Subject: Powered carrier for taking heavy goods up stairs

We rent moving and lifting equipment to removal firms and installers. They need a powered stair-climbing cargo carrier that one person can guide, for stoves, copiers, vending machines and similar goods in houses without a lift. Our units go out in all weathers, are thrown into vans and used by people with ten minutes of training. We expect to take 300 a year.

It must carry 350 kg on straight stairs of 30 to 40 degrees, where two risers and a going make about 630 mm. A typical load has a base 650 mm wide and 600 mm deep, with its centre of mass 700 mm up. Low, dense goods such as safes also turn up; please tell us what limits apply. Fifteen steps should take no more than two minutes, and we need 200 fully loaded steps, half up and half down, away from the mains.

At the top it must come onto the landing without dropping, and without the operator bearing the weight. If power fails on the stair, it stays where it is. Nothing may run unless the operator is holding a control, and an emergency stop must cut every drive.

On the flat it is pushed by hand through doorways 800 mm clear. Stowed, it may be 1200 mm long and 650 mm high, with a mass of up to 110 kg. The handlebar must adjust by at least 400 mm and take a 400 N pull. Expect rain, grit and 40 °C.

We assume the usual shop for this trade: machining, sheet and tube work, welding and coating, with outside suppliers for castings, forgings, mouldings, rubber, gears and electronics.

## Design

**Where the weight has to stand**

The stair decides the layout. With two risers and a going of 630 mm, the nosings are 338 mm apart along the slope at 30 degrees and 307 mm at 40. A two-wheeled truck with lifting legs would be small, but the operator balances it. With the mass 700 mm up, a 10 degree error gives 350 × 9.81 × 0.7 × sin 10° = 417 N m, or over 400 N at a bar one metre up. One person can't hold that, so I choose two belts that lie on the nosings.

A straight run of 685 mm between axles is longer than two pitches at 30 degrees (676 mm), so each belt always bears on at least two nosings. The lowest of them may be a full pitch uphill of the front axle. The weight must therefore fall at least that far uphill.

A deck fixed parallel to the belts fails. The load stands against a ledge 143 mm in front of the hinge, so a base 600 mm deep puts its centre 443 mm in front. At 40 degrees its weight would then fall 492 mm downhill of the front axle. The belts would need about 800 mm more length, and the machine would be about 1.7 m long. So the deck and mast form an L that hinges on the raised rear end of the tracks and leans back by up to 76 degrees. At full tilt the same load falls 399 mm uphill of the axle, where 307 is needed.

The hinge sits 305 mm above the cleat tips. This lets the deck close parallel to the tracks.

**Tilting and driving**

One linear actuator opens the L. Closed, its line passes 248 mm from the hinge. The load asks 350 × 9.81 × 0.443 = 1521 N m, or 6.1 kN, and the deck and mast add about half a kilonewton. I buy an 8 kN unit with a 400 mm stroke and a self-locking screw; 395 mm of stroke covers the range. At 7 mm/s that takes 56 s.

The push goes into the tracks' inner side plates through a 25 mm cross bar. These plates are 2.5 mm S355, and their top edge sweeps up to the hinge in a 60 mm radius. I estimate 250 MPa there at 8 kN, still to be tested. The hinge pins are 20 mm. The busier side sees about 5.1 kN on two bushes with 40 mm of length, or 6.4 MPa.

For the belts I take a machine of 98 kg and a friction of 0.28 on the slide rails. At 40 degrees the pull is 448 × 9.81 × (0.643 + 0.28 × 0.766) = 3.77 kN. The 15-tooth pulleys have a pitch radius of 47.7 mm, so the shaft needs 180 N m. A 500 W motor with a 250:1 worm reducer is rated at 200 N m and peaks at 320. Two motors could steer, but they could also drift apart on a straight flight, so one shaft drives both belts. If one belt takes all 200 N m, the 21 mm of shaft left under the keyway sees 110 MPa in torsion; bending, the keyway's notch and the 320 N m peak have still to be worked in before C45 is settled.

At 12 rpm the belts run at 60 mm/s. The load puts at most 180/250 = 0.72 N m back on the motor, and its spring brake holds 2 N m.

Each belt slides on HDPE rails and turns on acetal rollers with sealed bearings. A guide rib on the belt runs in a groove in rails, idlers and pulleys. The front axle has 14 mm of take-up, set by an M8 screw that is reached through a window in the inner plate.

**Over the top nosing**

When the weight passes the last nosing, a bare track would tip and drop. Two powered levers behind the deck reach down to the landing first and then draw in slowly. Each has a 78 mm crank and a wheel 286 mm from the pivot. I estimate 4.3 to 5.5 kN per actuator for a few seconds. The actuators are rated at 5 kN and peak at 6, so the landing uses some of the peak range. That is too thin a reserve above a stair: 7 kN units must replace them, and room for them has to be found.

**Doors, vans and hands**

The load's base asks for more than 650 mm of deck. A fixed deck of 720 mm with castors near its edge would measure 847 mm when they swing sideways, and it would stick in a doorway. So two wings slide in by 60 mm each. The front sliders have tongues that pass each other in one sleeve, which keeps 95 mm engaged with the wings out. Closed, the frame stands on five castors and the cleats hang 10 mm clear of the floor. Under each wing runs a rail with a 380 mm pull-out extension.

The mast is a 2 mm folded channel that carries the batteries, the motor controller and two polyethylene rails for the load to lean on. It folds forward by 110 degrees on shoulder screws; two star knobs lock it upright. The handle slides in two guide tubes and locks every 50 mm.

**Making and wiring it**

At 300 a year I want no dies or moulds. Plates are laser cut, covers are cut and bent, and frames are sawn square tube welded in jigs and powder coated. Close bores are reamed after welding, so weld distortion doesn't decide the fit. Rollers are turned and pulleys machined. Gear motor, actuators, castors, belts and switches are bought.

Two 12 V, 12 Ah lead batteries give 24 V. The key and the emergency stop are in series with the main contactor's coil, and a second stop contact cuts the brake's supply, so that it closes at once. The throttle's idle switch enables the motor controller directly, and second poles on the rockers feed the actuator relays. Letting go therefore stops the drives without relying on a processor. Cables run down inside the mast and bow round the top tube, which leaves slack for the fold.

The track frame is built first: rails, gear motor, shaft and pulleys, then rollers and belts, then the tilt actuator and covers. The tilt frame goes over the raised end and is pinned; levers, wings, mast and handle follow. For service, a belt comes off over the outer plate with the return roller out and the deck still on.

**Against the request**

- 350 kg at 30 to 40 degrees: balance and tilt force are met by calculation for the typical load; the belt drive, at 180 of 200 N m, rests on a guessed friction that must be measured; the frame's strength and the board's hold on the balance are to be tested.
- Low goods: limited. At 40 degrees, a full load 600 mm deep needs its centre about 620 mm above the deck. With the centre 300 mm up, it may stand only 210 mm in front of the hinge. Low goods must be raised on a pallet or left off. So that nobody tips one down the stair, the control board holds the belts, except to back off, while the deck leans too little.
- Base of 650 × 600 mm: met; the deck keeps its full width of 720 mm for 625 mm in front of the ledge, then tapers.
- Fifteen steps in two minutes: met, 85 s at 30 degrees, with the landing not counted. Lowering and drawing in the levers adds up to 48 s, so they must go down while the belts climb.
- 200 steps: missed by this sum. A hundred steps up take 563 s at 26 A, or 4.1 Ah. Even if descent costs as much, that is 8.1 of 12 Ah, but lead cells give only about half their rating at this current. Blocks of 18 Ah, good for 9, must replace them in a larger bay, whose walls, shelf, cover and leads have to be worked out. The tilt motor takes up to 8 A for 56 s a flight, or 1.7 Ah in 14 flights, which fits only if descent costs less than the climb; a loaded run of 200 steps must show it, or blocks above 2 × 9.8 = 20 Ah are needed.
- Landing without a drop: missed, because the levers' actuators have too thin a reserve. The size of 7 kN units, their mountings and their room behind the deck have to be worked out, and the landing then tested with a full load.
- Holding without power, hold-to-run and emergency stop: met by the screws, brake and circuits described; the cleats' grip on wet nosings has to be tested.
- 800 mm doorway: met with the wings in, 641 mm with castors trailing and 727 mm with them swung out; missed with the wings out under a 650 mm load, at 761 mm trailing but 847 mm swung out. The rails leave the wing castors no room to move inwards, so the centre castor's compact type, which sweeps 46 mm instead of 76, must replace them on posts 39 mm longer; that makes it about 790 mm.
- Stowed size: met, 1057 of 1200 mm long and about 557 of 650 mm high with the mast folded. The larger batteries are 181 mm long, too wide to lie between the studs of the fold knobs, so they stand on end side by side, 2 × 77 = 154 mm wide. At 167 mm against 95 they are 72 mm deeper and make it about 625 mm high, which the new bay must confirm.
- Mass: met as drawn at about 98 of 110 kg by summing the pieces, though my own budget was 85.5 kg. The larger batteries make it about 102, before the stronger actuators, the new bay and a longer run are weighed in.
- Handle adjustment: met, 450 mm against 400.
- 400 N on the bar: met by this estimate. With the handle 250 mm out and a full load leaning on the mast, I estimate 320 MPa in the mast's cheeks. Fully out, the bar's moment at the fold grows from 338 to 418 N m, and the cheeks see 320 × 418/338 = 396 MPa. S355 would yield there, so they are cut from S700MC, which keeps a factor of 1.8 to yield.
- Rain, grit and 40 °C: to be tested. Bearings are sealed and the motor has a thermal switch.
- One operator, ten minutes of training, knocks in vans: not shown; user trials and drop tests are needed.

One more limit belongs in the training: empty and at full tilt on a floor, I estimate that the machine tips back on a slope of about 6 degrees. The larger batteries add 4 kg some 230 mm behind the upper axle of the belts' straight run. That moves the centre of mass 11 mm back at a height of about 0.4 m and leaves about 4 degrees. Full tilt is for steep stairs only, so the board must block it on a floor, which isn't worked out yet. Loaded, it tips on the level too, so the board stops tilt, belts and the drawing in of the levers before the weight passes that axle, and then lets the tilt only close. On a stair the highest nosing may lie a pitch below the axle. Until the levers are down, the limit there is therefore 685 − 338 = 347 mm from the front axle at 30 degrees, where 338 is needed; whether the board can keep the weight in so narrow a band is to be tested. It is under a degree of lean, so a longer run must be worked out too. The model below doesn't have the stronger lever actuators, the larger batteries with their bay, the compact wing castors or the longer run yet; all must be in it before release.

design.py (build123d, millimetres) builds the pieces and their assembly, and ends with product, the parts list, where each made piece names the folder of its shop programs. Its other words: bodies: what moves as one, the first standing still; joins: how the copies of a body hold; joints: a tree, each at 0 in the pose drawn; stops: copies that meet at the end of a range; loops: pins that close a linkage; couples: gears, screws, belts and cables; cables: drawn only; order: each copy with the way it comes from, and how far; show: about six seconds of the product at work; carries: the load of its use; yearly: how many are made in a year; spec: the ratings, loads, sizes and flows of such a product; drives: what moves each axis; tools: tool points with their payload; unit: two parts of one bought reducer or screw; tolerances: datums, sizes and fits that matter, by piece. Part 1 of 5:

FILE: design.py
"""Tracked stair climber for 350 kg: two belts under a deck and mast that one actuator tilts."""

import functools
import math

from build123d import *


X, Y, Z = Vector(1, 0, 0), Vector(0, 1, 0), Vector(0, 0, 1)
UP = (Align.CENTER, Align.CENTER, Align.MIN)
DOWN = (Align.CENTER, Align.CENTER, Align.MAX)


def sin(angle):
    return math.sin(math.radians(angle))


def cos(angle):
    return math.cos(math.radians(angle))


def tan(angle):
    return math.tan(math.radians(angle))


def polar(centre, radius, angle):
    return centre[0] + radius * cos(angle), centre[1] + radius * sin(angle)


def bearing_to(a, b):
    return math.degrees(math.atan2(b[1] - a[1], b[0] - a[0]))


# ---------------------------------------------------------------- sizes
TILT, TILT_MAX = 47, 76
LEVER_SWING, LEVER_LOWEST = 91, -13
WING_TRAVEL, EXTENSION_TRAVEL = 60, 380
HANDLE_OUT, HANDLE_TRAVEL, HANDLE_STEP = 250, 450, 50
PAYLOAD, LOAD_Y = 350, -430  # kg, and where its middle stands on the deck
# On a stair the deck is leant back until the whole weight stands one nosing pitch uphill of the front axle: 338 at 30 degrees, 320 at 35, 307 at 40, 297 at 45.
# Load chart for 350 kg: how far before the hinge the load's middle may stand, by its height above the deck. A low load goes on a pallet.
#   height   30 deg   35 deg   40 deg   45 deg
#     300      380      290      210       -
#     400      490      380      280      190
#     500      590      470      350      250
#     700      690      640      500      370
# At the landing the levers are lowered before the top nosing passes under the weight. While they draw in, the tilt closes with them and the deck keeps its lean.

# Stock tubes: width, height, wall
SQ25, SQ30, THICK25 = (25, 25, 2), (30, 30, 2), (25, 25, 3)
THIN25, THIN30 = (25, 25, 1.5), (30, 30, 1.5)
SLEEVE, SLIDER = (50, 25, 2), (45, 20, 2)
RIB, LINK, BEAM, TIE, TRAY_WALL = (25, 35, 2), (25, 35, 3), (40, 25, 3), (30, 20, 1.5), (15, 35, 2)
DISTANCE_TUBE, HINGE_TUBE, BAR_TUBE, CRUSH_TUBE = (30, 2), (30, 6), (22, 1.5), (12, 1.5)  # diameter, wall
SHEET, DECK_T, WING_T, COVER_T, BOX_T = 2, 1.5, 2, 1.5, 1.2
CLEAR = {3: 3.4, 4: 4.5, 5: 5.5, 6: 6.6, 8: 8.5, 10: 10.5, 12: 12.5}  # clearance holes
LEAD_IN, SUNK_HEAD, STOP_SLOT = 0.5, 11.2, 6.2  # chamfer; head of an M5 countersunk screw; slot for an M5 stop screw
CLINCH_HOLE, RIVET_HOLE, RIVET_HEAD, TAPPING_PILOT = 5.4, 6, 1, 3.3  # for M4 clinch nuts, M4 rivet nuts and 4.2 tapping screws
PILOT = {5: 7, 6: 8, 10: 12.5, 12: 14.75}  # holes that centre the collars of DIN 929 weld nuts
WELD_NUT = {5: (4, 10, 0.7), 6: (5, 11, 0.75), 10: (8, 17, 1.15), 12: (10, 19, 1.4)}  # DIN 929: height, flats, collar
WELD_NUT_H, SLIP = WELD_NUT[5][0], 0.3  # SLIP: room for the coat on what goes between welded plates

# Track unit: y from the front axle, z from the cleat tips
TRACK_X, TRACK_GAP, PLATE_R, PLATE_TOP = 134, 60, 46, 106
PLATE_T, OUTER_T = 2.5, 2  # the inner plates carry hinge, drive and actuator; the outer ones half of each axle
X_IN, X_OUT = TRACK_X - TRACK_GAP / 2 - PLATE_T, TRACK_X + TRACK_GAP / 2 + OUTER_T
AXLE_Z, RUN, NOSE, NOSE_ANGLE = 60, 685, 204, 59  # the run spans two nosing pitches of 340
FRONT_AXLE, BEND_AXLE, SPOOL_AXLE, HINGE = (0, AXLE_Z), (RUN, AXLE_Z), (RUN - 43, 160), (RUN, 305)
DRIVE_AXLE = polar(BEND_AXLE, NOSE, NOSE_ANGLE)
AXLE_SLOT = (-10, 4)  # take-up of the front axle: 1% of the belt's length forwards
FRONT_STAY, CROSS_BAR = STAY_PLACES = (415, 74), (462, 74)  # the cross bar carries the tilt actuator
CROSS_BAR_D, CROSS_BAR_FIT, CROSS_BAR_THREAD = 25, 24.9, (10, 20)
CRADLE_R, CRADLE_T, CRADLE_SEAT, CRADLE_ANGLE = 23, 6, 25.1, 125  # the bar's ends lie in cradles that open towards the actuator
STAY, STAY_PITCH, STAY_THREAD = (38, 20), 26, 10
FRONT_TIE, REAR_TIE = (122, 24), (RUN + 45, 120)  # the front tie stands back from the centre castor's swivel
COVER_PLAY, COVER_TOP, COVER_SKIRT, COVER_FROM, COVER_TO = 0.2, 135, 85, -21, RUN - 90
OUTER_SCREWS, INNER_SCREWS = [(46, 93), (285, 93)], [(46, 93), (550, 93)]
NOSE_TOP, NOSE_FROM, NOSE_TO, NOSE_LIP = 302, RUN + 50, RUN + 134, 37
NOSE_SCREWS = [(RUN + 71, 156), (RUN + 37, 178)]
HAUNCH_FROM, HAUNCH_BLEND, THROAT_AT, THROAT_R = 460, 200, (COVER_TO - 30, 182), 60  # under the cover the inner plate's top edge rises and sweeps into the nose
BOX_PLATE_AT, BOX_PLATE_L, LEAD_CLIP_AT = (500, 84), 120, (RUN - 25, 225)

# Belt: radii as it lies on the drive pulley
BELT_W, BAND_W, CLEAT_W = 56, 36, 34
TOOTH_PITCH, PULLEY_TEETH = 20, 15
PITCH_R = PULLEY_TEETH * TOOTH_PITCH / (2 * math.pi)
TIP_R, LAND_R, BACK_R, BAND_R = 41.5, 46.5, 52, 54
TOOTH_R, GROOVE_R, CLEAT_PITCH, CLEAT_TOP, CLEAT_START = 4.5, 5, 54, 14, 27
GUIDE_RIB, GUIDE_R, GUIDE_GROOVE, GUIDE_FLOOR = 8, 37.5, 10, 37  # a rib inside the belt runs in a groove of pulley, idlers and rails
ROLLER_W, IDLER_D, SPOOL_D, SPOOL_WAIST = 50, 82.9, 72, (54, 38)
IDLER_HOLES = (8, 29, 10)  # lightening holes: count, radius, diameter
BELT_WHEELS = [(*FRONT_AXLE, PITCH_R), (*BEND_AXLE, PITCH_R), (*DRIVE_AXLE, PITCH_R), (*SPOOL_AXLE, PITCH_R - BACK_R - SPOOL_D / 2)]
B6203, B6005 = (17, 24.4, 40, 12), (25, 32, 47, 12)  # bore, parting of the rings, outside, width
ROLLER_BORE, ROLLER_PRESS, BEARING_SPAN = 34, 0.08, ROLLER_W - 2 * B6203[3]
AXLE_FIT, AXLE_SHOULDER, SPACER_EDGE = 17.01, 22, 0.3  # hollow axles
RAIL_T, RAIL_DROP, TRACK_BEAM_T, RAIL_FROM = 8, 41.3, 3, 43  # slide rails behind the belt
TRACK_RAIL_L, NOSE_RAIL_L, RAIL_END = RUN - 85, 120, 17
TRACK_RAIL_SCREWS, NOSE_RAIL_SCREWS, RAIL_SINK, RAIL_SCREW_X, RAIL_GROOVE = 5, 2, 0.5, 17, 4.5
FORK_T, FORK_H, FORK_WEB, FORK_NOSE = 3, 30, 48, 14  # tension fork
FORK_W = TRACK_GAP - 2 * SLIP
BULKHEAD_Y, BULKHEAD_T, BULKHEAD_H = 76, 8, 46
THRUST_PAD, TENSION_SCREW_L = (20, 8), 45
SPANNER_AT, SPANNER_WINDOW, APRON = (102, 62), (36, 40), (45, 360, 38)  # way to the tension screw, and the skirt that hides it: from, to, lower edge
WEB_WINDOWS, WEB_WINDOW, WEB_PITCH = (250, 64), (64, 48), 76  # three more behind that skirt, along the plate's neutral axis

# Drive
SHAFT_D, SHAFT_FIT, SHAFT_END, SHAFT_THREAD, KEY, KEY_SEAT = 25, 24.99, 155, (8, 20), (8, 7), 4
PULLEY_KEY_L, REDUCER_KEY_L = 40, 50
PULLEY_X, PULLEY_L, PULLEY_D, PULLEY_BOSS = 109, 47, 2 * LAND_R - 0.2, (31, 3)
END_PLATE = (36, 5)
PULLEY_HOLES = (5, 26, 14)  # lightening holes: count, radius, diameter
HOUSING_D, HOUSING_FLANGE, HOUSING_L, HOUSING_PCD, HOUSING_BORE, HOUSING_SEAT = 53, (75, 5), 18, 64, 41, 46.98  # the belt's teeth pass 4 outside the flange
HOUSING_SCREW, HOUSING_SINK = 4, 9
MOTOR_ANGLE, WORM_OFFSET, REDUCER_RATIO = 54, 55, 250
REDUCER_R, REDUCER_W, OUTPUT_D, OUTPUT_L, REDUCER_PCD = 50, 90, 40, 100, 70
MOTOR_R, MOTOR_FROM, MOTOR_TO, MOTOR_END, MOTOR_SHAFT = 46, 70, 190, 252, 12
TORQUE_ARM_T, TORQUE_PLAY = 8, 0.4

# Hinge
HINGE_D, HINGE_FIT, BUSH_D, BUSH_L, BOSS_D = 20, 19.96, 23, 21.5, 32
BUSH_FLANGE, BUSH_PRESS, HINGE_PLAY = (30, 1.5), 0.05, 0.5
HINGE_PIN_L, HINGE_SEAT, PIN_BOLT_X, PIN_PULLER = 100, 52, 135, (8, 14)  # half of each pin lies in the hinge tube; an M8 screw draws it out

# Tilt frame: y from the hinge line, z from the deck's top
HINGE_H = 130
FRONT, FRONT_HALF, DECK_HALF, CORNER_ANGLE, DECK_REAR = -880, 185, 360, 32.5, -145
CORNER_Y = FRONT + (DECK_HALF - FRONT_HALF) * tan(CORNER_ANGLE)
CENTRE_HALF, REAR_SLEEVE_HALF = 97, 200
FRONT_SLEEVE_Y, REAR_SLEEVE_Y, MID_CROSS_Y = FRONT + SLEEVE[0] / 2, -160, (-605, -430)
FRONT_CROSS_Y = FRONT + SLEEVE[0] + SQ25[0] / 2
BEAM_Y = REAR_SLEEVE_Y + SLEEVE[0] / 2 + BEAM[0] / 2
RIB_X, RIB_FROM, RIB_TO = 75.5, FRONT_CROSS_Y + SQ25[0] / 2, REAR_SLEEVE_Y - SLEEVE[0] / 2
TUBE_Z, RIB_BOTTOM = -SQ25[1] / 2, -DECK_T - RIB[1]
HEEL_L, TOE_L = 85, 26  # flat bars tie each rib's lower flange to the rear beam and to the front cross tube
RIB_SCREW = (-522, -27)
SIDE_IN, SIDE_OUT = 190, 215
SIDE_X = (SIDE_IN + SIDE_OUT) / 2
UPRIGHT_Y, REAR_UPRIGHT_Y, REAR_UPRIGHT_TOP = -65.5, 2.5, 90
LOW_Z, RUNG_Z, TOP_Z, LOW_END = -49.5, 50.5, 197.5, 44
UPRIGHT_FRONT, UPRIGHT_BACK, UPRIGHT_FOOT = UPRIGHT_Y - SQ25[0] / 2, UPRIGHT_Y + SQ25[0] / 2, LOW_Z + SQ25[1] / 2
LINK_FROM = BEAM_Y - BEAM[0] / 2
HINGE_PLATE_T, HINGE_RIB = 6, (6, 30, 16)  # a rib on its inner face takes the lever actuator's offset push to the hinge boss: thickness, depth at the boss and at the tip
GUARD_IN, GUARD_OUT, GUARD_FRONT, GUARD_H, GUARD_SLOPE = 108, 212, -115, 146, 32
BASE_T, ACCESS, ACCESS_Z = 2, (130, 116), 142
ACCESS_SCREWS = [(-35, 187), (35, 187), (-15, 96), (15, 96)]
LEDGE_HALF, LEDGE_TOP, LEDGE_FRONT, LEDGE_LIP, LEDGE_SCREW = 100, 72, -143, 22, (78, 100)  # the load's foot stands against it, in line with the wings' back bars
GUSSET, GUSSET_T = (45, 40), 4
LUG_T, LUG_GAP, ROD_X, ROD_EYE, ROD_PIN = 5, 36, 36, (-847, -50), 12
EYE_SLEEVE_D = 18  # the rod eye turns on a sleeve that the bolt clamps between the lugs
LAMP_AT, LAMP_D, LAMP_LANE = (-38, FRONT_CROSS_Y), 12, -55
LASER_Y, LASER_D, LASER_STUD, FINE_NUT = -83, 12, 25, WELD_NUT[12][:2]  # lamp and laser are screwed into welded M12 x 1 nuts
LEAD_FOAM = (126, 20, 6.4)  # two strips under the rear sleeve close the board's tray and grip the leads
TRAY_WALL_Y, GASKET, GASKET_X = -353.5, (6, 1.5), 67.5  # a tube closes the tray's front, and foam tape seals the lid
LEVER_CLIP_X = 150  # clips behind the top tube carry the lever actuators' leads
HARNESS_X, BOW_TOP, BOW_REAR = 30, 221, -28  # between the clips on the mast and those under the top tube the harness bows round that tube, which leaves it slack for the fold
LID_FROM, LID_TO = -366, -164
LID_SCREWS = [(s * RIB_X, y) for s in (1, -1) for y in (-352, -202)]
BOARD, BOARD_T, BOARD_Y, BOARD_LIFT = (116, 104), 1.6, -278, 6
PLUGS = {"supply": -37, "tilt": -18, "left lever": -6, "right lever": 5, "controller": 19, "console": 34, "laser": 45}  # x along the board's rear edge
POSITION_X, POSITION_PLUGS = 54, {"tilt": 27, "left lever": 16, "right lever": 5}  # upright sockets of the actuators' potentiometers: y along its right edge
LAMP_PLUG, MEGA_FIT_PEG = -42, 8.65  # x on its front edge; from the tilt socket's mouth to its peg
BOARD_HOLES = [(sx * (BOARD[0] / 2 - 5), sy * (BOARD[1] / 2 - 5)) for sx in (1, -1) for sy in (1, -1)]

# Castors: wheel diameter, tread, height, trail, head diameter
# All five reach 185 below the deck's top, which holds the cleats 10 off the floor
WING_CASTOR, REAR_CASTOR, CENTRE_CASTOR = (80, 32, 123, 36, 66), (80, 28, 117, 28, 58), (60, 38, 84, 16, 54)
WING_CASTOR_Y, REAR_CASTOR_X, CENTRE_CASTOR_X, CASTOR_TUBE_END = -597, 270, -39, 305
WING_SWIVEL, CENTRE_SWIVEL = 24, -14
WING_POST_D, CENTRE_POST_D, CASTOR_SEAT, CENTRE_SEAT, STEM_D, STEM_L = 25, 25, -62, -101, 12, 20
STEM_THREAD = (STEM_D, STEM_L + 3)  # the stems are screwed in with thread lock
CENTRE_CASTOR_Y = MID_CROSS_Y[0] - SQ25[0] / 2 - CENTRE_POST_D / 2
PAD, PAD_T, PAD_HOLES, PAD_SLOT = (88, 60), 6, (72, 40), (50, 16)
SMALL_AXLE, SMALL_WHEEL, CHEEK_T = (18, -140), (60, 22), 4

# Wings, as they stand when pulled out
WING_LIFT, WING_IN, WING_END = 0.3, 78, -118
SLIDER_IN, SLIDER_Z = 62, -SLEEVE[1] + SLEEVE[2] + SLIDER[1] / 2
SLIDER_W, TONGUE = 44, (2, 120, 21)  # the front sliders are solid, and their tongues pass each other in the sleeve: tip, root, width
SOCKET_IN = CENTRE_HALF + WING_TRAVEL + 1
OUTER_X, WING_RIB_X = DECK_HALF - SQ25[0] / 2, 283.5
BACK_BAR_Z, BACK_BAR_IN = 59.5, 215
WING_CLAMP, WING_PEG_X, PEG_THREAD, WING_STOP_X = (88, -8), 147, (5, 12), 185  # each clamp bolt stands beside the sleeve's middle, under its tongue
RAIL_X, RAIL_Z, RAIL_FRONT, RAIL_REAR = WING_RIB_X - SQ25[0] / 2 - SQ30[0] / 2, -116, -748, -193
RAIL_POSTS = (RAIL_FRONT + SQ30[0] / 2, RAIL_REAR - SQ30[0] / 2)
RAIL_KNOB_Y, RAIL_STOP_Y, EXTENSION_FRONT = -735, -245, -784
RAIL_BOSS, RAIL_STUD = (18, 16), 45

# Support levers: the lever's own sizes count from its pivot, wheel down; behind the deck
LEVER_PIVOT, LEVER_TOP = (22, -80), (48, 283)
LEVER_X, LEVER_T, LEVER_PIN_D, LEVER_HUB = 225, 8, 16, (28, 18)
LEVER_PIN_FIT, LEVER_PIN_THREAD, ACTUATOR_BOSS_D = 15.96, (8, 18), 24
LEVER_BUSH_D, LEVER_BUSH_L, LEVER_FLANGE = 18, 17, (24, 1)
LEVER_CRANK, LEVER_AXLE, LEVER_HOLE_PITCH = (72, -29), (260, -120), 17  # the wheel reaches the landing of a 45 degree stair
LEVER_WHEEL, LEVER_GAP, LEVER_CHEEK_T = (80, 32), 35, 3
LEVER_FACE = LEVER_X + LEVER_T / 2
TRUNNION_D, TRUNNION_L, LEVER_EYE_R = 16, 20, 13  # each eye of a lever actuator turns on a sleeve that an M10 bolt clamps

# Lever actuator: z along the rod from the rear eye, x outwards to the motor beside the tube; behind the deck
LEVER_STROKE, LEVER_BUILT_IN = 120, 170  # closed, its pins are stroke plus 170 apart
LEVER_BODY, LEVER_ROD, LEVER_GEARS, LEVER_CASE_W = (40, 42), 20, (18, 63), 50
LEVER_MOTOR_X, LEVER_MOTOR_D, LEVER_MOTOR_L, LEVER_GLAND = 44, 42, 92, (40, 15)

# Tilt actuator: z along the rod from the rear eye, x towards the tube
ACT_BASE, ACT_GASKET, ACT_MOTOR_END, ACT_TUBE_END = 36, 130, 235, 540
ACT_THICK, ACT_LEFT, ACT_RIGHT, ACT_TUBE, ACT_ROD, ACT_ROD_L, ACT_EYE_W = 72, -128, 26, 46, 32, 535, 36

# Mast and handle, in the tilt frame's coordinates with the handle pushed down; behind the load
MAST_FRONT, MAST_HALF, MAST_FOOT, MAST_TOP = -110, 103, 225, 800
GUIDE_X, GUIDE_Y, GUIDE_FOOT = 63, MAST_FRONT + SHEET + SQ30[1] / 2, 330
FOLD_PIVOT, FOLD_KNOB, FOLD_SLOT, FOLD_KEYHOLE = (GUIDE_Y, 250), (-10, 305), 10.6, 18.4
MAST_CHEEK_T, FOLD_PLAY, SHOULDER_D, SHOULDER_L = 4, 0.8, 12, 8
FOLD_SHIM = (18, 12.1, 1)  # DIN 988, under each shoulder screw's head
MAST_CHEEK_FOOT, MAST_CHEEK_JAW = 14, 5  # each cheek holds the top tube in a notch and runs down behind the base plate to the rear beam: width on the beam, jaw under the tube
MAST_CHEEK_WAIST, MAST_WAIST = (17, 95, -100), (135, 490, -200)  # hollows in the rear edges of cheek and flange: centre and radius
BASE_TOP = 221  # the folded mast passes over this edge
LASHING_AT, LASHING_T, LASHING_TONGUE = (GUIDE_Y + 2, 690), 5, 20  # the eye lies flat, in the strap's plane, and its tongue passes through the mast's flange to the guide tube
LASHING_REACH, LASHING_R, LASHING_HOLE = 18, 14, 16
BACK_RAIL, BACK_RAIL_X, BACK_RAIL_Z = (15, MAST_FRONT - LEDGE_FRONT, 390), 89, 595  # the load leans on two rails in line with the foot ledge
BACK_RAIL_SCREWS, BACK_RAIL_PITCH, BACK_SCREW_L = 4, 116, 22
GUIDE_SLOTS, GUIDE_SLOT, GUIDE_SLOT_PITCH = 4, (16, 86), 110  # the guide tubes are welded to the web through slots
MAST_SCREWS = [(-HARNESS_X, 244), (HARNESS_X, 244)]
EDGE_TRIM = (70, 8, 1.5)  # guards the harness at the web's foot: length, height, wall
SLIDE_KNOB_Z, SLIDE_STOP_Z, KNOB_BOSS_D, SLIDE_STUD = 745, 775, 16, 30
BAY_BACK, BAY_HALF, BAY_FOOT, BAY_TOP, BAY_REAR = GUIDE_Y + SQ30[1] / 2, 79, 275, 700, 18
BOX_REAR, BOX_CORNER = 45, 21
BATTERY = (151, 95, 98)  # 12 V 12 Ah block, lying with its terminals to the rear
FOAM, FOAM_ROOM = (150, 30, 6), 4  # pads above, beside and behind the batteries, squeezed by a third
SHELF_Z, SHELF_LIP = BAY_FOOT + 2 * BATTERY[2] + FOAM_ROOM, 24
FINGER_NOTCH = (28, 40)  # in the bay's sides, to draw each battery out
STRAP, STRAP_Z, LOCK_X = (30, 3), SHELF_Z + 15, 35
BOX_SCREWS = [(-35, 510), (-35, 675)]
PANEL_SEAT, PANEL_SCREWS = 63, [(s * 69, y) for s in (1, -1) for y in (-60, 9)]  # the panel is screwed to two ledges of the bay: their inner edge
CONTROLLER_AT, CONTROLLER_HOLES = (0, 560), (108, 70)
CONTACTOR_AT, FUSE_AT, CABLE_HOLE, BAY_GROMMET, CLIP_PITCH = (43, 650), (-43, 650), (0, 672), (36, 28), 44
STOP_AT, KEY_AT, CHARGE_AT, GAUGE_AT, GAUGE, PANEL_CABLE = (-44, -14), (2, -22), (46, -14), (0, 24), (46, 14), (52, -56)
HANDLE_FOOT, HANDLE_TOP, HEAD_FOOT, HEAD_TOP, HEAD_T = 255, 860, 805, 900, 3
HEAD_TUBE_Z = HANDLE_TOP - SQ25[1] / 2 - 2
BUFFER, BUFFER_Z = (30, 15), 882  # the folded mast rests on the deck with this rubber foot
BAR_Y, BAR_Z = GUIDE_Y + SQ25[1] / 2 + BAR_TUBE[0] / 2, 845
BAR_CORNER, BAR_SWEEP, BAR_ARM, BAR_BEND_R = 105, 38, 172, 45
POD_FROM, POD_L, GRIP_L, GRIP_BORE, TWIST_PLAY = 20, 44, 112, 21.4, 0.1
LOOP_D, LOOP_BEND_R, LOOP_ROOT = 8, 14, GUIDE_X + SQ25[0] / 2
LOOP_POINTS = [(LOOP_ROOT, GUIDE_Y, 8), (188, GUIDE_Y, 8), (273, -49, 8), (293, 1, -10), (275, 42, -36), (232, 42, -40), (232, -28, -40), (150, GUIDE_Y, -40), (LOOP_ROOT, GUIDE_Y, -40)]
CONSOLE_Z, CONSOLE_DEEP, CONSOLE_T = BAR_Z + BAR_TUBE[0] / 2, 28, 2
CONSOLE = [(70, -57), (70, -30), (28, 24)]  # corners of the flat top
DISPLAY, DISPLAY_Y, WINDOW, DISPLAY_HOLES = (82, 52), -27, (70, 42), (72, 42)
CONSOLE_SCREW, CONSOLE_CABLES = (-44, 842), [(54, -45), (-54, -45), (0, 11)]


# ---------------------------------------------------------------- helpers
def place(origin, z_dir=Z, x_dir=None):
    """A location whose z points along z_dir."""
    return Plane(origin, x_dir or (Y if abs(Vector(z_dir).X) > 0.99 else X), z_dir).location


def both(*places, flip="y"):
    """The places on the right, then their mirror images, for a piece that is symmetric along its own flip axis."""
    def image(v):
        return Vector(-v.X, v.Y, v.Z)

    planes = [Plane(p) for p in places]
    return [*places, *(Plane(image(p.origin), image(p.x_dir) * (-1 if flip == "x" else 1), image(p.z_dir) * (-1 if flip == "z" else 1)).location for p in planes)]


def headings(wheels):
    """Direction of the straight run from each circle (u, v, r) to the next, anticlockwise; r is negative in a hollow."""
    return [bearing_to(a, b) + math.degrees(math.asin((a[2] - b[2]) / math.dist(a[:2], b[:2]))) for a, b in zip(wheels, wheels[1:] + wheels[:1])]


def legs(wheels):
    """For each circle: itself, the heading in, the angle wrapped and the heading out."""
    out = headings(wheels)
    return [(w, a, (b - a) % 360 if w[2] >= 0 else -((a - b) % 360), b) for w, a, b in zip(wheels, out[-1:] + out, out)]


def wrap(corners, grow=0):
    """The face inside a band drawn round circles (u, v, r) and sharp corners (u, v)."""
    wheels = [(c[0], c[1], (c[2] if len(c) > 2 else 0) + grow) for c in corners]
    edges = []
    for (w, a, turn, b), after in zip(legs(wheels), wheels[1:] + wheels[:1]):
        if w[2]:
            edges.append(Edge.make_three_point_arc(*(polar(w, w[2], t - 90) for t in (a, a + turn / 2, b))))
        edges.append(Edge.make_line(polar(w, w[2], b - 90), polar(after, after[2], b - 90)))
    return Face(Wire(edges))


def bend(plane, a, b, angle, t, r=None):
    """A bend along the edge a to b of a sheet that lies on plane, and the plane of the flange, which stands to the left of that edge."""
    r = r or t
    start, end = plane.from_local_coords((*a, 0)), plane.from_local_coords((*b, 0))
    along, up = (end - start).normalized(), plane.z_dir
    axis = Axis(start + up * (t + r if angle > 0 else -r), along * (1 if angle > 0 else -1))
    zone = Solid.revolve(Face(Wire.make_polygon([start, end, end + up * t, start + up * t])), abs(angle), axis)
    return zone, Plane(axis.position + (start - axis.position).rotate(Axis((0, 0, 0), axis.direction), abs(angle)), along, up.rotate(Axis((0, 0, 0), axis.direction), abs(angle)))


def box_tube(section, length, start=0, end=0):
    """Sawn tube along z; start and end are mitres across its width."""
    w, h, wall = section
    with BuildPart() as tube:
        with BuildSketch(Plane.XY.offset(-w)):
            RectangleRounded(w, h, wall + 1)
            RectangleRounded(w - 2 * wall, h - 2 * wall, 1, mode=Mode.SUBTRACT)
        extrude(amount=length + 2 * w)
        split(bisect_by=Plane((0, 0, 0), z_dir=(-tan(start), 0, 1)), keep=Keep.TOP)
        split(bisect_by=Plane((0, 0, length), z_dir=(-tan(end), 0, 1)), keep=Keep.BOTTOM)
    return tube.part


def bush(d, bore, length, edge=LEAD_IN):
    """A turned ring on z = 0, with broken edges."""
    with BuildPart() as ring:
        Cylinder(d / 2, length, align=UP)
        Cylinder(bore / 2, length, align=UP, mode=Mode.SUBTRACT)
        if edge:
            chamfer(ring.edges().filter_by(GeomType.CIRCLE), edge)
    return ring.part


def bush_housing(d, bore, length, mouth):
    """A turned ring whose bore is chamfered to clear the root of a bush's flange."""
    ring = bush(d, bore, length)
    with BuildPart() as housing:
        add(ring)
        with Locations(Pos(0, 0, length), Rot(180, 0, 0)):
            CounterSinkHole(bore / 2, bore / 2 + mouth, counter_sink_angle=90)
    return housing.part


def tapped_end(d, depth):
    """A blind tapped hole from z = 0 down, with the tap drill's run-out and point."""
    core = {4: 3.3, 5: 4.2, 8: 6.8, 10: 8.5, 12: 10.2}[d] / 2
    drilled = depth + d / 2
    with BuildPart() as hole:
        with BuildSketch(Plane.XZ):
            Polygon((0, 0), (0, -drilled - core / tan(59)), (core, -drilled), (core, -depth), (d / 2, -depth), (d / 2, 0), align=None)
        revolve(axis=Axis.Z)
    return hole.part


def round_bar(d, length, tap=0, depth=0, ends=(1, -1)):
    """A turned bar about its middle, chamfered, and tapped in the given ends."""
    hole = tap and tapped_end(tap, depth)
    with BuildPart() as bar:
        Cylinder(d / 2, length)
        chamfer(bar.edges().filter_by(GeomType.CIRCLE), 1)
        for end in ends if tap else ():
            with Locations(place((0, 0, end * length / 2), Z * end)):
                add(hole, mode=Mode.SUBTRACT)
    return bar.part


def bent_path(points, radius):
    with BuildLine() as path:
        FilletPolyline(*points, radius=radius)
    return path.wire()


def belt_place(s):
    """Point and heading of the belt's pitch line, s along it from the middle of the drive pulley."""
    path = legs(BELT_WHEELS)
    path = path[2:] + path[:2]
    s += math.radians(path[0][2] / 2) * PITCH_R
    while True:
        for (w, a, turn, b), (after, *_) in zip(path, path[1:] + path[:1]):
            arc = math.radians(turn) * w[2]
            if s < arc:
                return polar(w, w[2], a + turn * s / arc - 90), a + turn * s / arc
            start = polar(w, w[2], b - 90)
            run = math.dist(start, polar(after, after[2], b - 90))
            if s < arc + run:
                return polar(start, s - arc, b), b
            s -= arc + run


BELT_L = wrap(BELT_WHEELS).outer_wire().length
BELT_TEETH, CLEATS = round(BELT_L / TOOTH_PITCH), round(BELT_L / CLEAT_PITCH)
KEY_ANGLE = belt_place(0)[1] - 90


def rail_holes(length, count):
    return [(RAIL_SCREW_X * (-1) ** k, RAIL_END + k * (length - 2 * RAIL_END) / (count - 1)) for k in range(count)]


# ---------------------------------------------------------------- track unit
def side_plate(t, nose, throat, screws):
    """What the inner and outer plates share; nose is the outline from the bend over the nose's top, throat the way from there down to the top edge."""
    outline = wrap([(*FRONT_AXLE, PLATE_R), (*BEND_AXLE, PLATE_R), *nose, *throat,
                    (60, PLATE_TOP + 10, -10), (15, COVER_TOP - 10, 5), (COVER_FROM + 3, COVER_TOP - 8, 3)])
    with BuildPart() as plate:
        with BuildSketch(Plane.YZ):
            add(outline)
            with Locations((sum(AXLE_SLOT) / 2, AXLE_Z)):
                SlotCenterToCenter(AXLE_SLOT[1] - AXLE_SLOT[0], CLEAR[10], mode=Mode.SUBTRACT)
            with Locations(BEND_AXLE, SPOOL_AXLE, *STAY_PLACES):
                Circle(CLEAR[10] / 2, mode=Mode.SUBTRACT)
            with Locations(*screws):
                Circle(PILOT[5] / 2, mode=Mode.SUBTRACT)
        extrude(amount=t / 2, both=True)
    return plate.part


def make_inner_side_plate():
    throat = [(*THROAT_AT, -THROAT_R), (HAUNCH_FROM, PLATE_TOP + HAUNCH_BLEND, -HAUNCH_BLEND)]
    blank = side_plate(PLATE_T, [(*DRIVE_AXLE, PLATE_R), (NOSE_FROM, NOSE_TOP + 2, -20), (*HINGE, 28)], throat, INNER_SCREWS)
    with BuildPart() as plate:
        add(blank)
        with BuildSketch(Plane.YZ):
            with Locations(HINGE):
                Circle(HINGE_TUBE[0] / 2 + 0.15)
            with Locations(SPANNER_AT):
                RectangleRounded(*SPANNER_WINDOW, 6)
            with Locations(WEB_WINDOWS):
                with GridLocations(WEB_PITCH, 0, 3, 1):
                    RectangleRounded(*WEB_WINDOW, 12)
            with Locations(LEAD_CLIP_AT):
                Circle(CLINCH_HOLE / 2)
        extrude(amount=PLATE_T, both=True, mode=Mode.SUBTRACT)
        with Locations(place((0, *DRIVE_AXLE), X)):
            Hole(HOUSING_D / 2 + 0.1)  # pilot of the bearing housing
            with PolarLocations(HOUSING_PCD / 2, 4):
                Hole(CLEAR[HOUSING_SCREW] / 2)
    return plate.part


def make_outer_side_plate():
    toe = polar(polar(BEND_AXLE, NOSE - 45, NOSE_ANGLE), PLATE_R - 5, NOSE_ANGLE - 90)
    throat = [(COVER_TO + 20, SPOOL_AXLE[1], 10), (COVER_TO, PLATE_TOP + 8, -8)]
    blank = side_plate(OUTER_T, [(*toe, 5), (*DRIVE_AXLE, -51), (RUN + 41, 280, 6)], throat, OUTER_SCREWS + NOSE_SCREWS)  # open round the pulley and clear of the hinge, so that the belt comes off over it
    with BuildPart() as plate:
        add(blank)
        with Locations(*(place((0, *stay), X) for stay in STAY_PLACES)):
            with GridLocations(STAY_PITCH, 0, 2, 1):
                Hole(CLEAR[4] / 2)
    return plate.part


def rail_beam(length, count):
    with BuildPart() as beam:
        with BuildSketch():
            Rectangle(TRACK_GAP, length, align=(Align.CENTER, Align.MIN))
            holes = rail_holes(length, count)
            with Locations(*holes):
                Circle(PILOT[5] / 2, mode=Mode.SUBTRACT)
            for (_, start), (_, end) in zip(holes, holes[1:]):  # windows let the dirt out
                with Locations((0, (start + end) / 2)):
                    SlotOverall(end - start - 38, 26, rotation=90, mode=Mode.SUBTRACT)
        extrude(amount=TRACK_BEAM_T)
    return beam.part


def make_track_beam():
    return rail_beam(TRACK_RAIL_L, TRACK_RAIL_SCREWS)


def make_nose_beam():
    return rail_beam(NOSE_RAIL_L, NOSE_RAIL_SCREWS)


def make_box_plate():  # closes the arm's section between the belt's runs
    with BuildPart() as plate:
        with BuildSketch():
            Rectangle(TRACK_GAP, BOX_PLATE_L, align=(Align.CENTER, Align.MIN))
            with Locations((0, BOX_PLATE_L / 2)):
                with GridLocations(0, BOX_PLATE_L / 2 - 6, 1, 2):
                    Circle(36 / 2, mode=Mode.SUBTRACT)
        extrude(amount=TRACK_BEAM_T)
    return plate.part


def slide_rail(length, count):
    with BuildPart() as rail:
        with BuildSketch(Plane.YZ):
            Polygon((0, 0), (RAIL_T, -RAIL_T), (length - RAIL_T, -RAIL_T), (length, 0), align=None)  # ramps for the teeth
        extrude(amount=BELT_W / 2, both=True)
        with Locations((0, length / 2, -RAIL_T)):
            Box(GUIDE_GROOVE, length, RAIL_GROOVE, align=UP, mode=Mode.SUBTRACT)
        with Locations(*(place((x, y, -RAIL_T), -Z) for x, y in rail_holes(length, count))):
            CounterSinkHole(CLEAR[5] / 2, SUNK_HEAD / 2 + RAIL_SINK, counter_sink_angle=90)
    return rail.part


def make_track_rail():
    return slide_rail(TRACK_RAIL_L, TRACK_RAIL_SCREWS)


def make_nose_rail():
    return slide_rail(NOSE_RAIL_L, NOSE_RAIL_SCREWS)


def make_bulkhead():
    with BuildPart() as bulkhead:
        with BuildSketch():
            with Locations((0, RAIL_T + TRACK_BEAM_T - RAIL_DROP)):
                Rectangle(TRACK_GAP, BULKHEAD_H, align=(Align.CENTER, Align.MIN))
            Circle(8 / 2, mode=Mode.SUBTRACT)  # M8
        extrude(amount=BULKHEAD_T)
    return bulkhead.part


def make_tension_fork():
    half = FORK_W / 2 - 2 * FORK_T
    with BuildPart() as fork:
        Box(2 * half, FORK_H, FORK_T, align=UP)
        for s in (1, -1):
            zone, leg = bend(Plane.XY, (s * half, s * FORK_H / 2), (s * half, -s * FORK_H / 2), 90, FORK_T)
            add(zone)
            reach = FORK_WEB - FORK_T
            with BuildSketch(leg):
                add(wrap([(0, 0), (FORK_H, 0), (FORK_H - 8, reach + FORK_NOSE - 8, 8), (8, reach + FORK_NOSE - 8, 8)]))
                with Locations((FORK_H / 2, reach)):
                    Circle(CLEAR[10] / 2, mode=Mode.SUBTRACT)
            extrude(amount=FORK_T)
    return fork.part


def make_thrust_pad():
    with BuildPart() as pad:
        Box(*THRUST_PAD, FORK_W - 4 * FORK_T)
    return pad.part


def make_front_tie():
    return box_tube(TIE, 2 * X_IN)


def make_rear_tie():
    return box_tube(THIN30, 2 * X_IN)


def make_stay_block():
    hole = tapped_end(4, STAY_THREAD)
    with BuildPart() as block:
        Box(*STAY, TRACK_GAP - SLIP, align=DOWN)
        Hole(CLEAR[10] / 2)
        with GridLocations(STAY_PITCH, 0, 2, 1):
            add(hole, mode=Mode.SUBTRACT)
    return block.part


def make_cross_bar():
    return round_bar(CROSS_BAR_FIT, 2 * X_IN - SLIP, *CROSS_BAR_THREAD)


def make_cradle():
    half = CRADLE_SEAT / 2
    with BuildPart() as cradle:
        with BuildSketch():
            add(wrap([(0, 0, CRADLE_R), (12, 3 - CRADLE_R, 3), (12, CRADLE_R - 3, 3)]))
            Circle(half, mode=Mode.SUBTRACT)
            mouth = [(0, half), (10, half), (CRADLE_R, half + 4)]
            Polygon(*((x, -y) for x, y in mouth), *mouth[::-1], align=None, mode=Mode.SUBTRACT)
        extrude(amount=CRADLE_T)
    return cradle.part


def distance_tube(length):
    return bush(DISTANCE_TUBE[0], DISTANCE_TUBE[0] - 2 * DISTANCE_TUBE[1], length, 0)


def make_short_eye_spacer():
    return distance_tube(X_IN - CRADLE_T - ROD_X - ACT_EYE_W / 2 - HINGE_PLAY)


def make_long_eye_spacer():
    return distance_tube(X_IN - CRADLE_T + ROD_X - ACT_EYE_W / 2 - HINGE_PLAY)


def make_shaft_spacer():
    return distance_tube(PULLEY_X - B6005[3] - OUTPUT_L / 2)


def roller(d, width, waist):
    with BuildPart() as wheel:
        Cylinder(d / 2, width)
        chamfer(wheel.edges().filter_by(GeomType.CIRCLE), 1)
        Cylinder(d / 2, waist[1], mode=Mode.SUBTRACT)
        Cylinder(waist[0] / 2, waist[1])
        Hole(ROLLER_BORE / 2)
        for end in (1, -1):  # seats of two 6203 bearings
            with Locations(place((0, 0, end * width / 2), Z * end)):
                CounterSinkHole((B6203[2] - ROLLER_PRESS) / 2, B6203[2] / 2 + LEAD_IN, (width - BEARING_SPAN) / 2, 90)
    return wheel.part


IDLER_WAIST = (2 * GUIDE_FLOOR, GUIDE_GROOVE)


def make_idler():
    wheel, (count, radius, d) = roller(IDLER_D, ROLLER_W, IDLER_WAIST), IDLER_HOLES
    with BuildPart() as idler:
        add(wheel)
        with PolarLocations(radius, count):
            Hole(d / 2)
    return idler.part


def make_return_roller():  # its rims bear the belt's shoulders, and the cleats pass between them
    return roller(SPOOL_D, BELT_W, SPOOL_WAIST)


def hollow_axle(length):
    """It is pressed into the roller's bearings on the bench, and the axle bolt clamps it by its ends."""
    sleeve = bush(AXLE_FIT, CLEAR[10], length)
    with BuildPart() as axle:
        Cylinder(AXLE_SHOULDER / 2, BEARING_SPAN)
        Hole(CLEAR[10] / 2)
        with Locations((0, 0, -length / 2)):
            add(sleeve)
    return axle.part


def make_roller_axle():
    return hollow_axle(TRACK_GAP - SLIP)


def make_front_axle():
    return hollow_axle(FORK_W - 2 * FORK_T - SLIP)


def keyways():
    """Middle and length of each DIN 6885 key on the drive shaft."""
    pulley = PULLEY_X + PULLEY_L / 2
    return [(0, REDUCER_KEY_L), (pulley, PULLEY_KEY_L), (-pulley, PULLEY_KEY_L)]


def make_drive_shaft():
    bar = round_bar(SHAFT_FIT, 2 * SHAFT_END, *SHAFT_THREAD)
    with BuildPart() as shaft:
        add(bar)
        with BuildSketch(Plane.YZ.offset(SHAFT_D / 2 - KEY_SEAT)):
            for middle, length in keyways():
                with Locations((0, middle)):
                    SlotOverall(length, KEY[0], rotation=90)
        extrude(amount=KEY_SEAT, mode=Mode.SUBTRACT)
    return shaft.part


HUB_KEYWAY = SHAFT_D / 2 + 3.3  # DIN 6885 for an 8 x 7 key


def make_drive_pulley():
    with BuildPart() as pulley:
        with Locations((0, 0, PULLEY_BOSS[1])):
            Cylinder(PULLEY_D / 2, PULLEY_L - PULLEY_BOSS[1], align=UP)
        chamfer(pulley.edges().filter_by(GeomType.CIRCLE), LEAD_IN)
        Cylinder(PULLEY_BOSS[0] / 2, PULLEY_BOSS[1], align=UP)
        with Locations((0, 0, TRACK_X - PULLEY_X)):
            Cylinder(PULLEY_D / 2, GUIDE_GROOVE, mode=Mode.SUBTRACT)
            Cylinder(GUIDE_FLOOR, GUIDE_GROOVE)
        Hole(SHAFT_D / 2)
        chamfer(pulley.edges().filter_by(GeomType.CIRCLE).filter_by(lambda e: abs(e.radius - SHAFT_D / 2) < 0.01), LEAD_IN)
        with PolarLocations(TIP_R + TOOTH_R, PULLEY_TEETH):
            Hole(GROOVE_R)
        count, radius, d = PULLEY_HOLES
        with PolarLocations(radius, count, 180 / count):
            Hole(d / 2)
        Box(HUB_KEYWAY, KEY[0], PULLEY_L, align=(Align.MIN, Align.CENTER, Align.MIN), mode=Mode.SUBTRACT)
    return pulley.part


def make_pulley_end_plate():
    return bush(END_PLATE[0], CLEAR[8], END_PLATE[1], 0)


def make_bearing_housing():
    with BuildPart() as housing:
        Cylinder(HOUSING_D / 2, HOUSING_L, align=DOWN)
        chamfer(housing.edges().sort_by(Axis.Z)[0], 1)
        Cylinder(HOUSING_FLANGE[0] / 2, HOUSING_FLANGE[1], align=DOWN)
        Hole(HOUSING_BORE / 2)
        CounterSinkHole(HOUSING_SEAT / 2, B6005[2] / 2 + LEAD_IN, B6005[3], 90)  # seat of a 6005 bearing, N7
        with PolarLocations(HOUSING_PCD / 2, 4):
            CounterSinkHole(CLEAR[HOUSING_SCREW] / 2, HOUSING_SINK / 2, counter_sink_angle=90)
    return housing.part


def reducer_screws():
    return [polar(DRIVE_AXLE, REDUCER_PCD / 2, MOTOR_ANGLE + 45 + 90 * k) for k in range(4)]


def make_torque_arm():
    def by_tie(u, v):
        return polar(polar(REAR_TIE, u, MOTOR_ANGLE), v, MOTOR_ANGLE + 90)

    half = THIN30[0] / 2 + TORQUE_PLAY
    jaw = [(half + 2, half), (2 - half, half), (-half - 2, half + 3)]
    with BuildPart() as arm:
        with BuildSketch(Plane.YZ):
            add(wrap([(*DRIVE_AXLE, PLATE_R), (*by_tie(-11, 27), 4), (*by_tie(-11, -27), 4)]))
            with Locations(DRIVE_AXLE):
                Circle(OUTPUT_D / 2 + 2, mode=Mode.SUBTRACT)
            with Locations(*reducer_screws()):
                Circle(CLEAR[8] / 2, mode=Mode.SUBTRACT)
            Polygon(*(by_tie(u, v) for u, v in jaw), *(by_tie(u, -v) for u, v in jaw[::-1]), align=None, mode=Mode.SUBTRACT)  # forks the rear tie
        extrude(amount=TORQUE_ARM_T)
    return arm.part


def make_hinge_tube():
    d, wall = HINGE_TUBE
    r = HINGE_D / 2
    with BuildPart() as seat:  # H7, reamed in line after welding
        with BuildSketch(Plane.XZ):
            Polygon((0, 0), (0, -HINGE_SEAT - r / tan(59)), (r, -HINGE_SEAT), (r, -LEAD_IN), (r + LEAD_IN, 0), align=None)
        revolve(axis=Axis.Z)
    with BuildPart() as tube:
        Cylinder(d / 2, 2 * X_OUT)
        Hole(d / 2 - wall)
        for end in (1, -1):
            with Locations(place((0, 0, end * X_OUT), Z * end)):
                add(seat.part, mode=Mode.SUBTRACT)
            with Locations(place((0, 0, end * PIN_BOLT_X), Y)):
                Cylinder(CLEAR[6] / 2, d, mode=Mode.SUBTRACT)
    return tube.part


def make_hinge_pin():
    bar = round_bar(HINGE_FIT, HINGE_PIN_L, *PIN_PULLER, ends=(1,))
    with BuildPart() as pin:
        add(bar)
        with Locations(place((0, 0, PIN_BOLT_X - X_OUT), Y)):
            Cylinder(CLEAR[6] / 2, HINGE_D, mode=Mode.SUBTRACT)
    return pin.part


COVER_X, COVER_HALF = (X_IN + X_OUT) / 2, (X_OUT - X_IN) / 2 + COVER_PLAY  # its middle, and half its width inside


def make_right_track_cover():
    half, web = COVER_HALF - COVER_T, Plane.XY.offset(COVER_TOP - COVER_T)
    root, (start, end, low) = COVER_TOP - 2 * COVER_T, APRON
    apron = [(start, low), (end, low), (end + 20, COVER_SKIRT)]
    with BuildPart() as cover:
        with BuildSketch(web):
            with Locations((0, COVER_FROM)):
                Rectangle(2 * half, COVER_TO - COVER_FROM, align=(Align.CENTER, Align.MIN))
        extrude(amount=COVER_T)
        for s, screws, hem in ((1, OUTER_SCREWS, []), (-1, INNER_SCREWS, apron)):
            a, b = [(s * half, COVER_TO), (s * half, COVER_FROM)][::s]
            add(bend(web, a, b, -90, COVER_T)[0])
            with BuildSketch(Plane.YZ.offset(s * (COVER_HALF + COVER_T / 2))):
                Polygon((COVER_FROM, root), (COVER_FROM, root - 10), (27, COVER_SKIRT), *hem, (COVER_TO, COVER_SKIRT), (COVER_TO, root), align=None)
                with Locations(*screws):
                    Circle(CLEAR[5] / 2, mode=Mode.SUBTRACT)
                if s < 0:
                    with Locations(CROSS_BAR):
                        Circle(CRADLE_R + 6, mode=Mode.SUBTRACT)
            extrude(amount=COVER_T / 2, both=True)
    return cover.part


def make_left_track_cover():
    return mirror(make_right_track_cover(), Plane.YZ)

def make_right_nose_cover():
    half, web = COVER_HALF - COVER_T, Plane.XY.offset(NOSE_TOP - COVER_T)
    root, end = NOSE_TOP - 2 * COVER_T, NOSE_TO - 2
    heel = polar(polar(BEND_AXLE, 120, NOSE_ANGLE), PLATE_R, NOSE_ANGLE - 90)
    knee = polar(DRIVE_AXLE, PLATE_R - 10, NOSE_ANGLE - 90)
    cheek = [(NOSE_FROM, root), (NOSE_FROM - 6, root - 10), (RUN + 9, 172), (RUN + 59, 140), heel, (*knee, 10), (RUN + 161, 270, 3), (end + 4, root - 6), (end, root - 6), (end, root)]
    skirt = [(NOSE_FROM, root), (NOSE_FROM, root - 20), (end, root - 20), (end, root)]
    with BuildPart() as cover:
        with BuildSketch(web):
            with Locations((0, NOSE_FROM)):
                Rectangle(2 * half, NOSE_TO - NOSE_FROM, align=(Align.CENTER, Align.MIN))
        extrude(amount=COVER_T)
        for s, outline in ((1, cheek), (-1, skirt)):
            a, b = [(s * half, end), (s * half, NOSE_FROM)][::s]
            add(bend(web, a, b, -90, COVER_T)[0])
            with BuildSketch(Plane.YZ.offset(s * (COVER_HALF + COVER_T / 2))):
                add(wrap(outline))
                with Locations(*NOSE_SCREWS):
                    Circle(CLEAR[5] / 2, mode=Mode.SUBTRACT)
            extrude(amount=COVER_T / 2, both=True)
        zone, lip = bend(web, (-half, NOSE_TO), (half, NOSE_TO), -NOSE_LIP, COVER_T)
        add(zone)
        with BuildSketch(lip):
            Rectangle(2 * half, 40, align=Align.MIN)
        extrude(amount=COVER_T)
    return cover.part


def make_left_nose_cover():
    return mirror(make_right_nose_cover(), Plane.YZ)


# ---------------------------------------------------------------- tilt frame
# Cross tubes run along their own z, with their own x to the rear and their own y up.
def pierce(tube, holes):
    """The tube with holes (x, y, z, way, d) drilled from a point of its middle outwards through one wall."""
    with BuildPart() as drilled:
        add(tube)
        for x, y, z, way, d in holes:
            with Locations(place((x, y, z), way)):
                Cylinder(d / 2, 40, align=UP, mode=Mode.SUBTRACT)
    return drilled.part


def slotted(tube, x, start, end, width, way):
    """The tube with a milled slot along it, in the wall that faces way."""
    with BuildPart() as milled:
        add(tube)
        with BuildSketch(Plane((x, 0, (start + end) / 2), Z, way)):
            SlotCenterToCenter(end - start, width)
        extrude(amount=40, mode=Mode.SUBTRACT)
    return milled.part


def make_front_sleeve():
    return pierce(box_tube(SLEEVE, 2 * CENTRE_HALF), [(s * WING_CLAMP[1], 0, CENTRE_HALF + s * WING_CLAMP[0], -Y, PILOT[6]) for s in (1, -1)])


def make_rear_sleeve():
    return pierce(box_tube(SLEEVE, 2 * REAR_SLEEVE_HALF), [(0, 0, REAR_SLEEVE_HALF + s * WING_STOP_X, -Y, PILOT[5]) for s in (1, -1)])


def make_front_cross_tube():
    half = RIB_X + RIB[0] / 2
    return pierce(box_tube(THICK25, 2 * half), [(0, 0, half + LAMP_AT[0], -Y, PILOT[12]), (0, 0, half + LAMP_AT[0], X, 8)])


def between_ribs(section):
    half = RIB_X - RIB[0] / 2
    return pierce(box_tube(section, 2 * half), [(0, 0, half + LAMP_LANE, way, 8) for way in (X, -X)])  # way of the lamp's lead


def make_middle_cross_tube():
    return between_ribs(SQ25)


def make_tray_wall():
    return between_ribs(TRAY_WALL)


def make_rear_beam():
    return box_tube(BEAM, 2 * SIDE_IN)


def make_rib():
    sides = [(0, RIB_BOTTOM + RIB[1] / 2 - RIB_SCREW[1], RIB_SCREW[0] - RIB_FROM, way, TAPPING_PILOT) for way in (X, -X)]
    return pierce(box_tube(RIB, RIB_TO - RIB_FROM), [*sides, *((0, 0, y - RIB_FROM, Y, RIVET_HOLE) for x, y in LID_SCREWS[:2])])


def rib_tie(length):
    with BuildPart() as tie:
        Box(RIB[0], -RIB_BOTTOM - SLEEVE[1], length, align=UP)
    return tie.part


def make_rib_heel():
    return rib_tie(HEEL_L)


def make_rib_toe():
    return rib_tie(TOE_L)


def make_centre_panel():
    with BuildPart() as panel:
        with BuildSketch():
            Rectangle(2 * CENTRE_HALF, RIB_TO - RIB_FROM, align=(Align.CENTER, Align.MIN))
        extrude(amount=-DECK_T)
    return panel.part


def make_rod_lug():
    top = -SLEEVE[1] - ROD_EYE[1]
    with BuildPart() as lug:
        with BuildSketch(Plane.YZ):
            add(wrap([(0, 0, 15), (36, top - 5), (36, top), (-29, top), (-29, top - 5)]))
            Circle(ROD_PIN / 2 + 0.15, mode=Mode.SUBTRACT)
        extrude(amount=LUG_T / 2, both=True)
    return lug.part


def make_eye_sleeve():
    return bush(EYE_SLEEVE_D - 0.1, CLEAR[ROD_PIN], LUG_GAP, SPACER_EDGE)


def make_centre_post():
    return round_bar(CENTRE_POST_D, -DECK_T - CENTRE_SEAT, *STEM_THREAD, ends=(-1,))


def make_side_link():
    return box_tube(LINK, UPRIGHT_FRONT - LINK_FROM)


def make_front_upright():
    return box_tube(SQ25, TOP_Z - SQ25[1] / 2 - UPRIGHT_FOOT)


def make_rear_upright():
    return box_tube(SQ25, REAR_UPRIGHT_TOP - UPRIGHT_FOOT)


def make_rung():
    return box_tube(SQ25, REAR_UPRIGHT_Y - SQ25[0] / 2 - UPRIGHT_BACK)


def make_low_tube():
    return box_tube(SQ25, LOW_END - UPRIGHT_BACK)


def make_castor_tube():
    return box_tube(SQ25, CASTOR_TUBE_END - SIDE_IN)


def make_gusset():
    with BuildPart() as gusset:
        with BuildSketch(Plane.XZ):
            Polygon((0, 0), (GUSSET[0], 0), (GUSSET[0], 4), (4, GUSSET[1]), (0, GUSSET[1]), align=None)
        extrude(amount=GUSSET_T / 2, both=True)
    return gusset.part


def make_top_tube():
    clips = [(0, 0, SIDE_OUT + s * x, way, RIVET_HOLE) for x, way in ((LEVER_CLIP_X, X), (HARNESS_X, -Y)) for s in (1, -1)]
    return pierce(box_tube(SQ25, 2 * SIDE_OUT), clips)


def make_castor_pad():
    with BuildPart() as pad:
        with BuildSketch():
            RectangleRounded(*PAD, 5)
            with GridLocations(*PAD_HOLES, 2, 2):
                Circle(6 / 2, mode=Mode.SUBTRACT)  # M6
            SlotOverall(*PAD_SLOT, mode=Mode.SUBTRACT)  # under the tube
        extrude(amount=-PAD_T)
    return pad.part


def make_hinge_plate():
    front, rear = REAR_UPRIGHT_Y - SQ25[0] / 2, REAR_UPRIGHT_Y + SQ25[0] / 2
    with BuildPart() as plate:
        with BuildSketch(Plane.YZ):
            add(wrap([(front, REAR_UPRIGHT_TOP), (rear, REAR_UPRIGHT_TOP), (18, 115, 10), (*LEVER_TOP, 18), (-22, 268, -40), (UPRIGHT_BACK, 200), (UPRIGHT_BACK, 150)]))
            with Locations((0, HINGE_H)):
                Circle(BOSS_D / 2 + 0.1, mode=Mode.SUBTRACT)
        extrude(amount=HINGE_PLATE_T / 2, both=True)
    return plate.part


RIB_LEAN, RIB_TIP = bearing_to((0, HINGE_H), LEVER_TOP), math.dist((0, HINGE_H), LEVER_TOP) + 12


def make_hinge_rib():
    t, root, tip = HINGE_RIB
    with BuildPart() as rib:
        with BuildSketch():
            Polygon((BOSS_D / 2, 0), (RIB_TIP, 0), (RIB_TIP, 6), (RIB_TIP - 10, tip), (RIB_TIP - 40, root - 6), (BOSS_D / 2, root), align=None)
        extrude(amount=t / 2, both=True)
    return rib.part


BOSS_FROM = X_OUT + HINGE_PLAY + BUSH_FLANGE[1]


def make_hinge_boss():
    return bush_housing(BOSS_D, BUSH_D, SIDE_OUT - BOSS_FROM, BUSH_FLANGE[1])  # H7 for two composite bushes 20 x 23, reamed in line after welding


def make_actuator_boss():
    return bush(ACTUATOR_BOSS_D, 10, LEVER_FACE - SIDE_OUT, 0)  # M10


def make_wheel_cheek():
    with BuildPart() as cheek:
        with BuildSketch(Plane.YZ):
            add(wrap([(6, LOW_Z + 4, 2), (14, -100, 10), (*SMALL_AXLE, 12), (30, -90, 10), (38, LOW_Z + 4, 2)]))
            with Locations(LEVER_PIVOT):
                Circle(LEVER_PIN_D / 2 + 0.1, mode=Mode.SUBTRACT)
            with Locations(SMALL_AXLE):
                Circle(CLEAR[8] / 2, mode=Mode.SUBTRACT)
        extrude(amount=CHEEK_T / 2, both=True)
    return cheek.part


HUB_FROM = SIDE_OUT + CHEEK_T + 1.3  # behind it lie the bush's flange and the end play
PIN_FROM, PIN_TO = SIDE_IN - CHEEK_T, HUB_FROM + LEVER_HUB[1] + 0.3


def make_lever_pin():
    return round_bar(LEVER_PIN_FIT, PIN_TO - PIN_FROM, *LEVER_PIN_THREAD, ends=(1,))


def make_guard():
    half = (GUARD_OUT - GUARD_IN) / 2 - 2 * BOX_T
    face = Plane((0, GUARD_FRONT, 0), -X, Y)
    root, side = GUARD_FRONT + 2 * BOX_T, GUARD_H - 3
    with BuildPart() as guard:
        with BuildSketch(face):
            Rectangle(2 * half, GUARD_H, align=(Align.CENTER, Align.MIN))
        extrude(amount=BOX_T)
        for s in (1, -1):
            a, b = [(s * half, side), (s * half, 0)][::s]
            add(bend(face, a, b, 90, BOX_T)[0])
            with BuildSketch(Plane.YZ.offset(s * (half + 1.5 * BOX_T))):
                Polygon((root, 0), (UPRIGHT_FRONT, 0), (UPRIGHT_FRONT, side + (UPRIGHT_FRONT - root - 2) / tan(GUARD_SLOPE) + 8), (root + 2, side + 8), (root + 2, side), (root, side), align=None)
            extrude(amount=BOX_T / 2, both=True)
        zone, roof = bend(face, (-half, GUARD_H), (half, GUARD_H), GUARD_SLOPE, BOX_T)
        add(zone)
        with BuildSketch(roof):
            Rectangle(2 * half, (UPRIGHT_FRONT - roof.origin.Y - BOX_T * cos(GUARD_SLOPE)) / sin(GUARD_SLOPE), align=Align.MIN)
        extrude(amount=BOX_T)
    return guard.part


LEDGE_SCREWS = [(s * LEDGE_SCREW[0], LEDGE_SCREW[1]) for s in (1, -1)]


def make_base_plate():
    with BuildPart() as plate:
        with BuildSketch(Plane.XZ):
            Rectangle(2 * GUARD_IN, BASE_TOP, align=(Align.CENTER, Align.MIN))
            with Locations((0, ACCESS_Z)):
                RectangleRounded(ACCESS[0] - 20, ACCESS[1] - 46, 8, mode=Mode.SUBTRACT)  # window to the cables
            with Locations(*ACCESS_SCREWS, *LEDGE_SCREWS):
                Circle(PILOT[5] / 2, mode=Mode.SUBTRACT)
        extrude(amount=-BASE_T)
    return plate.part


def make_foot_ledge():
    top, reach = Plane.XY.offset(LEDGE_TOP - SHEET), GUARD_FRONT - LEDGE_FRONT - 4 * SHEET
    rear, foot, (x, z) = GUARD_FRONT - 2 * SHEET, LEDGE_TOP + SHEET, LEDGE_SCREW
    ear = [(LEDGE_HALF, foot), (LEDGE_HALF, z - 10), (x + 10, z + 10), (x - 10, z + 10), (x - 10, foot + 8)]
    with BuildPart() as ledge:
        with BuildSketch(top):
            with Locations((0, rear)):
                Rectangle(2 * LEDGE_HALF, reach, align=(Align.CENTER, Align.MAX))
        extrude(amount=SHEET)
        add(bend(top, (-LEDGE_HALF, rear), (LEDGE_HALF, rear), 90, SHEET)[0])
        with BuildSketch(Plane.XZ.offset(-GUARD_FRONT)):
            Polygon(*ear, *((-u, v) for u, v in ear[::-1]), align=None)
            with Locations(*LEDGE_SCREWS):
                Circle(CLEAR[5] / 2, mode=Mode.SUBTRACT)
        extrude(amount=SHEET)
        zone, lip = bend(top, (LEDGE_HALF, rear - reach), (-LEDGE_HALF, rear - reach), -90, SHEET)
        add(zone)
        with BuildSketch(lip):
            Rectangle(2 * LEDGE_HALF, LEDGE_LIP - 2 * SHEET, align=Align.MIN)
        extrude(amount=SHEET)
    return ledge.part


def make_access_cover():
    with BuildPart() as cover:
        with BuildSketch(Plane.XZ):
            with Locations((0, ACCESS_Z)):
                RectangleRounded(*ACCESS, 4)
            with Locations(*ACCESS_SCREWS):
                Circle(CLEAR[5] / 2, mode=Mode.SUBTRACT)
        extrude(amount=COVER_T)
    return cover.part
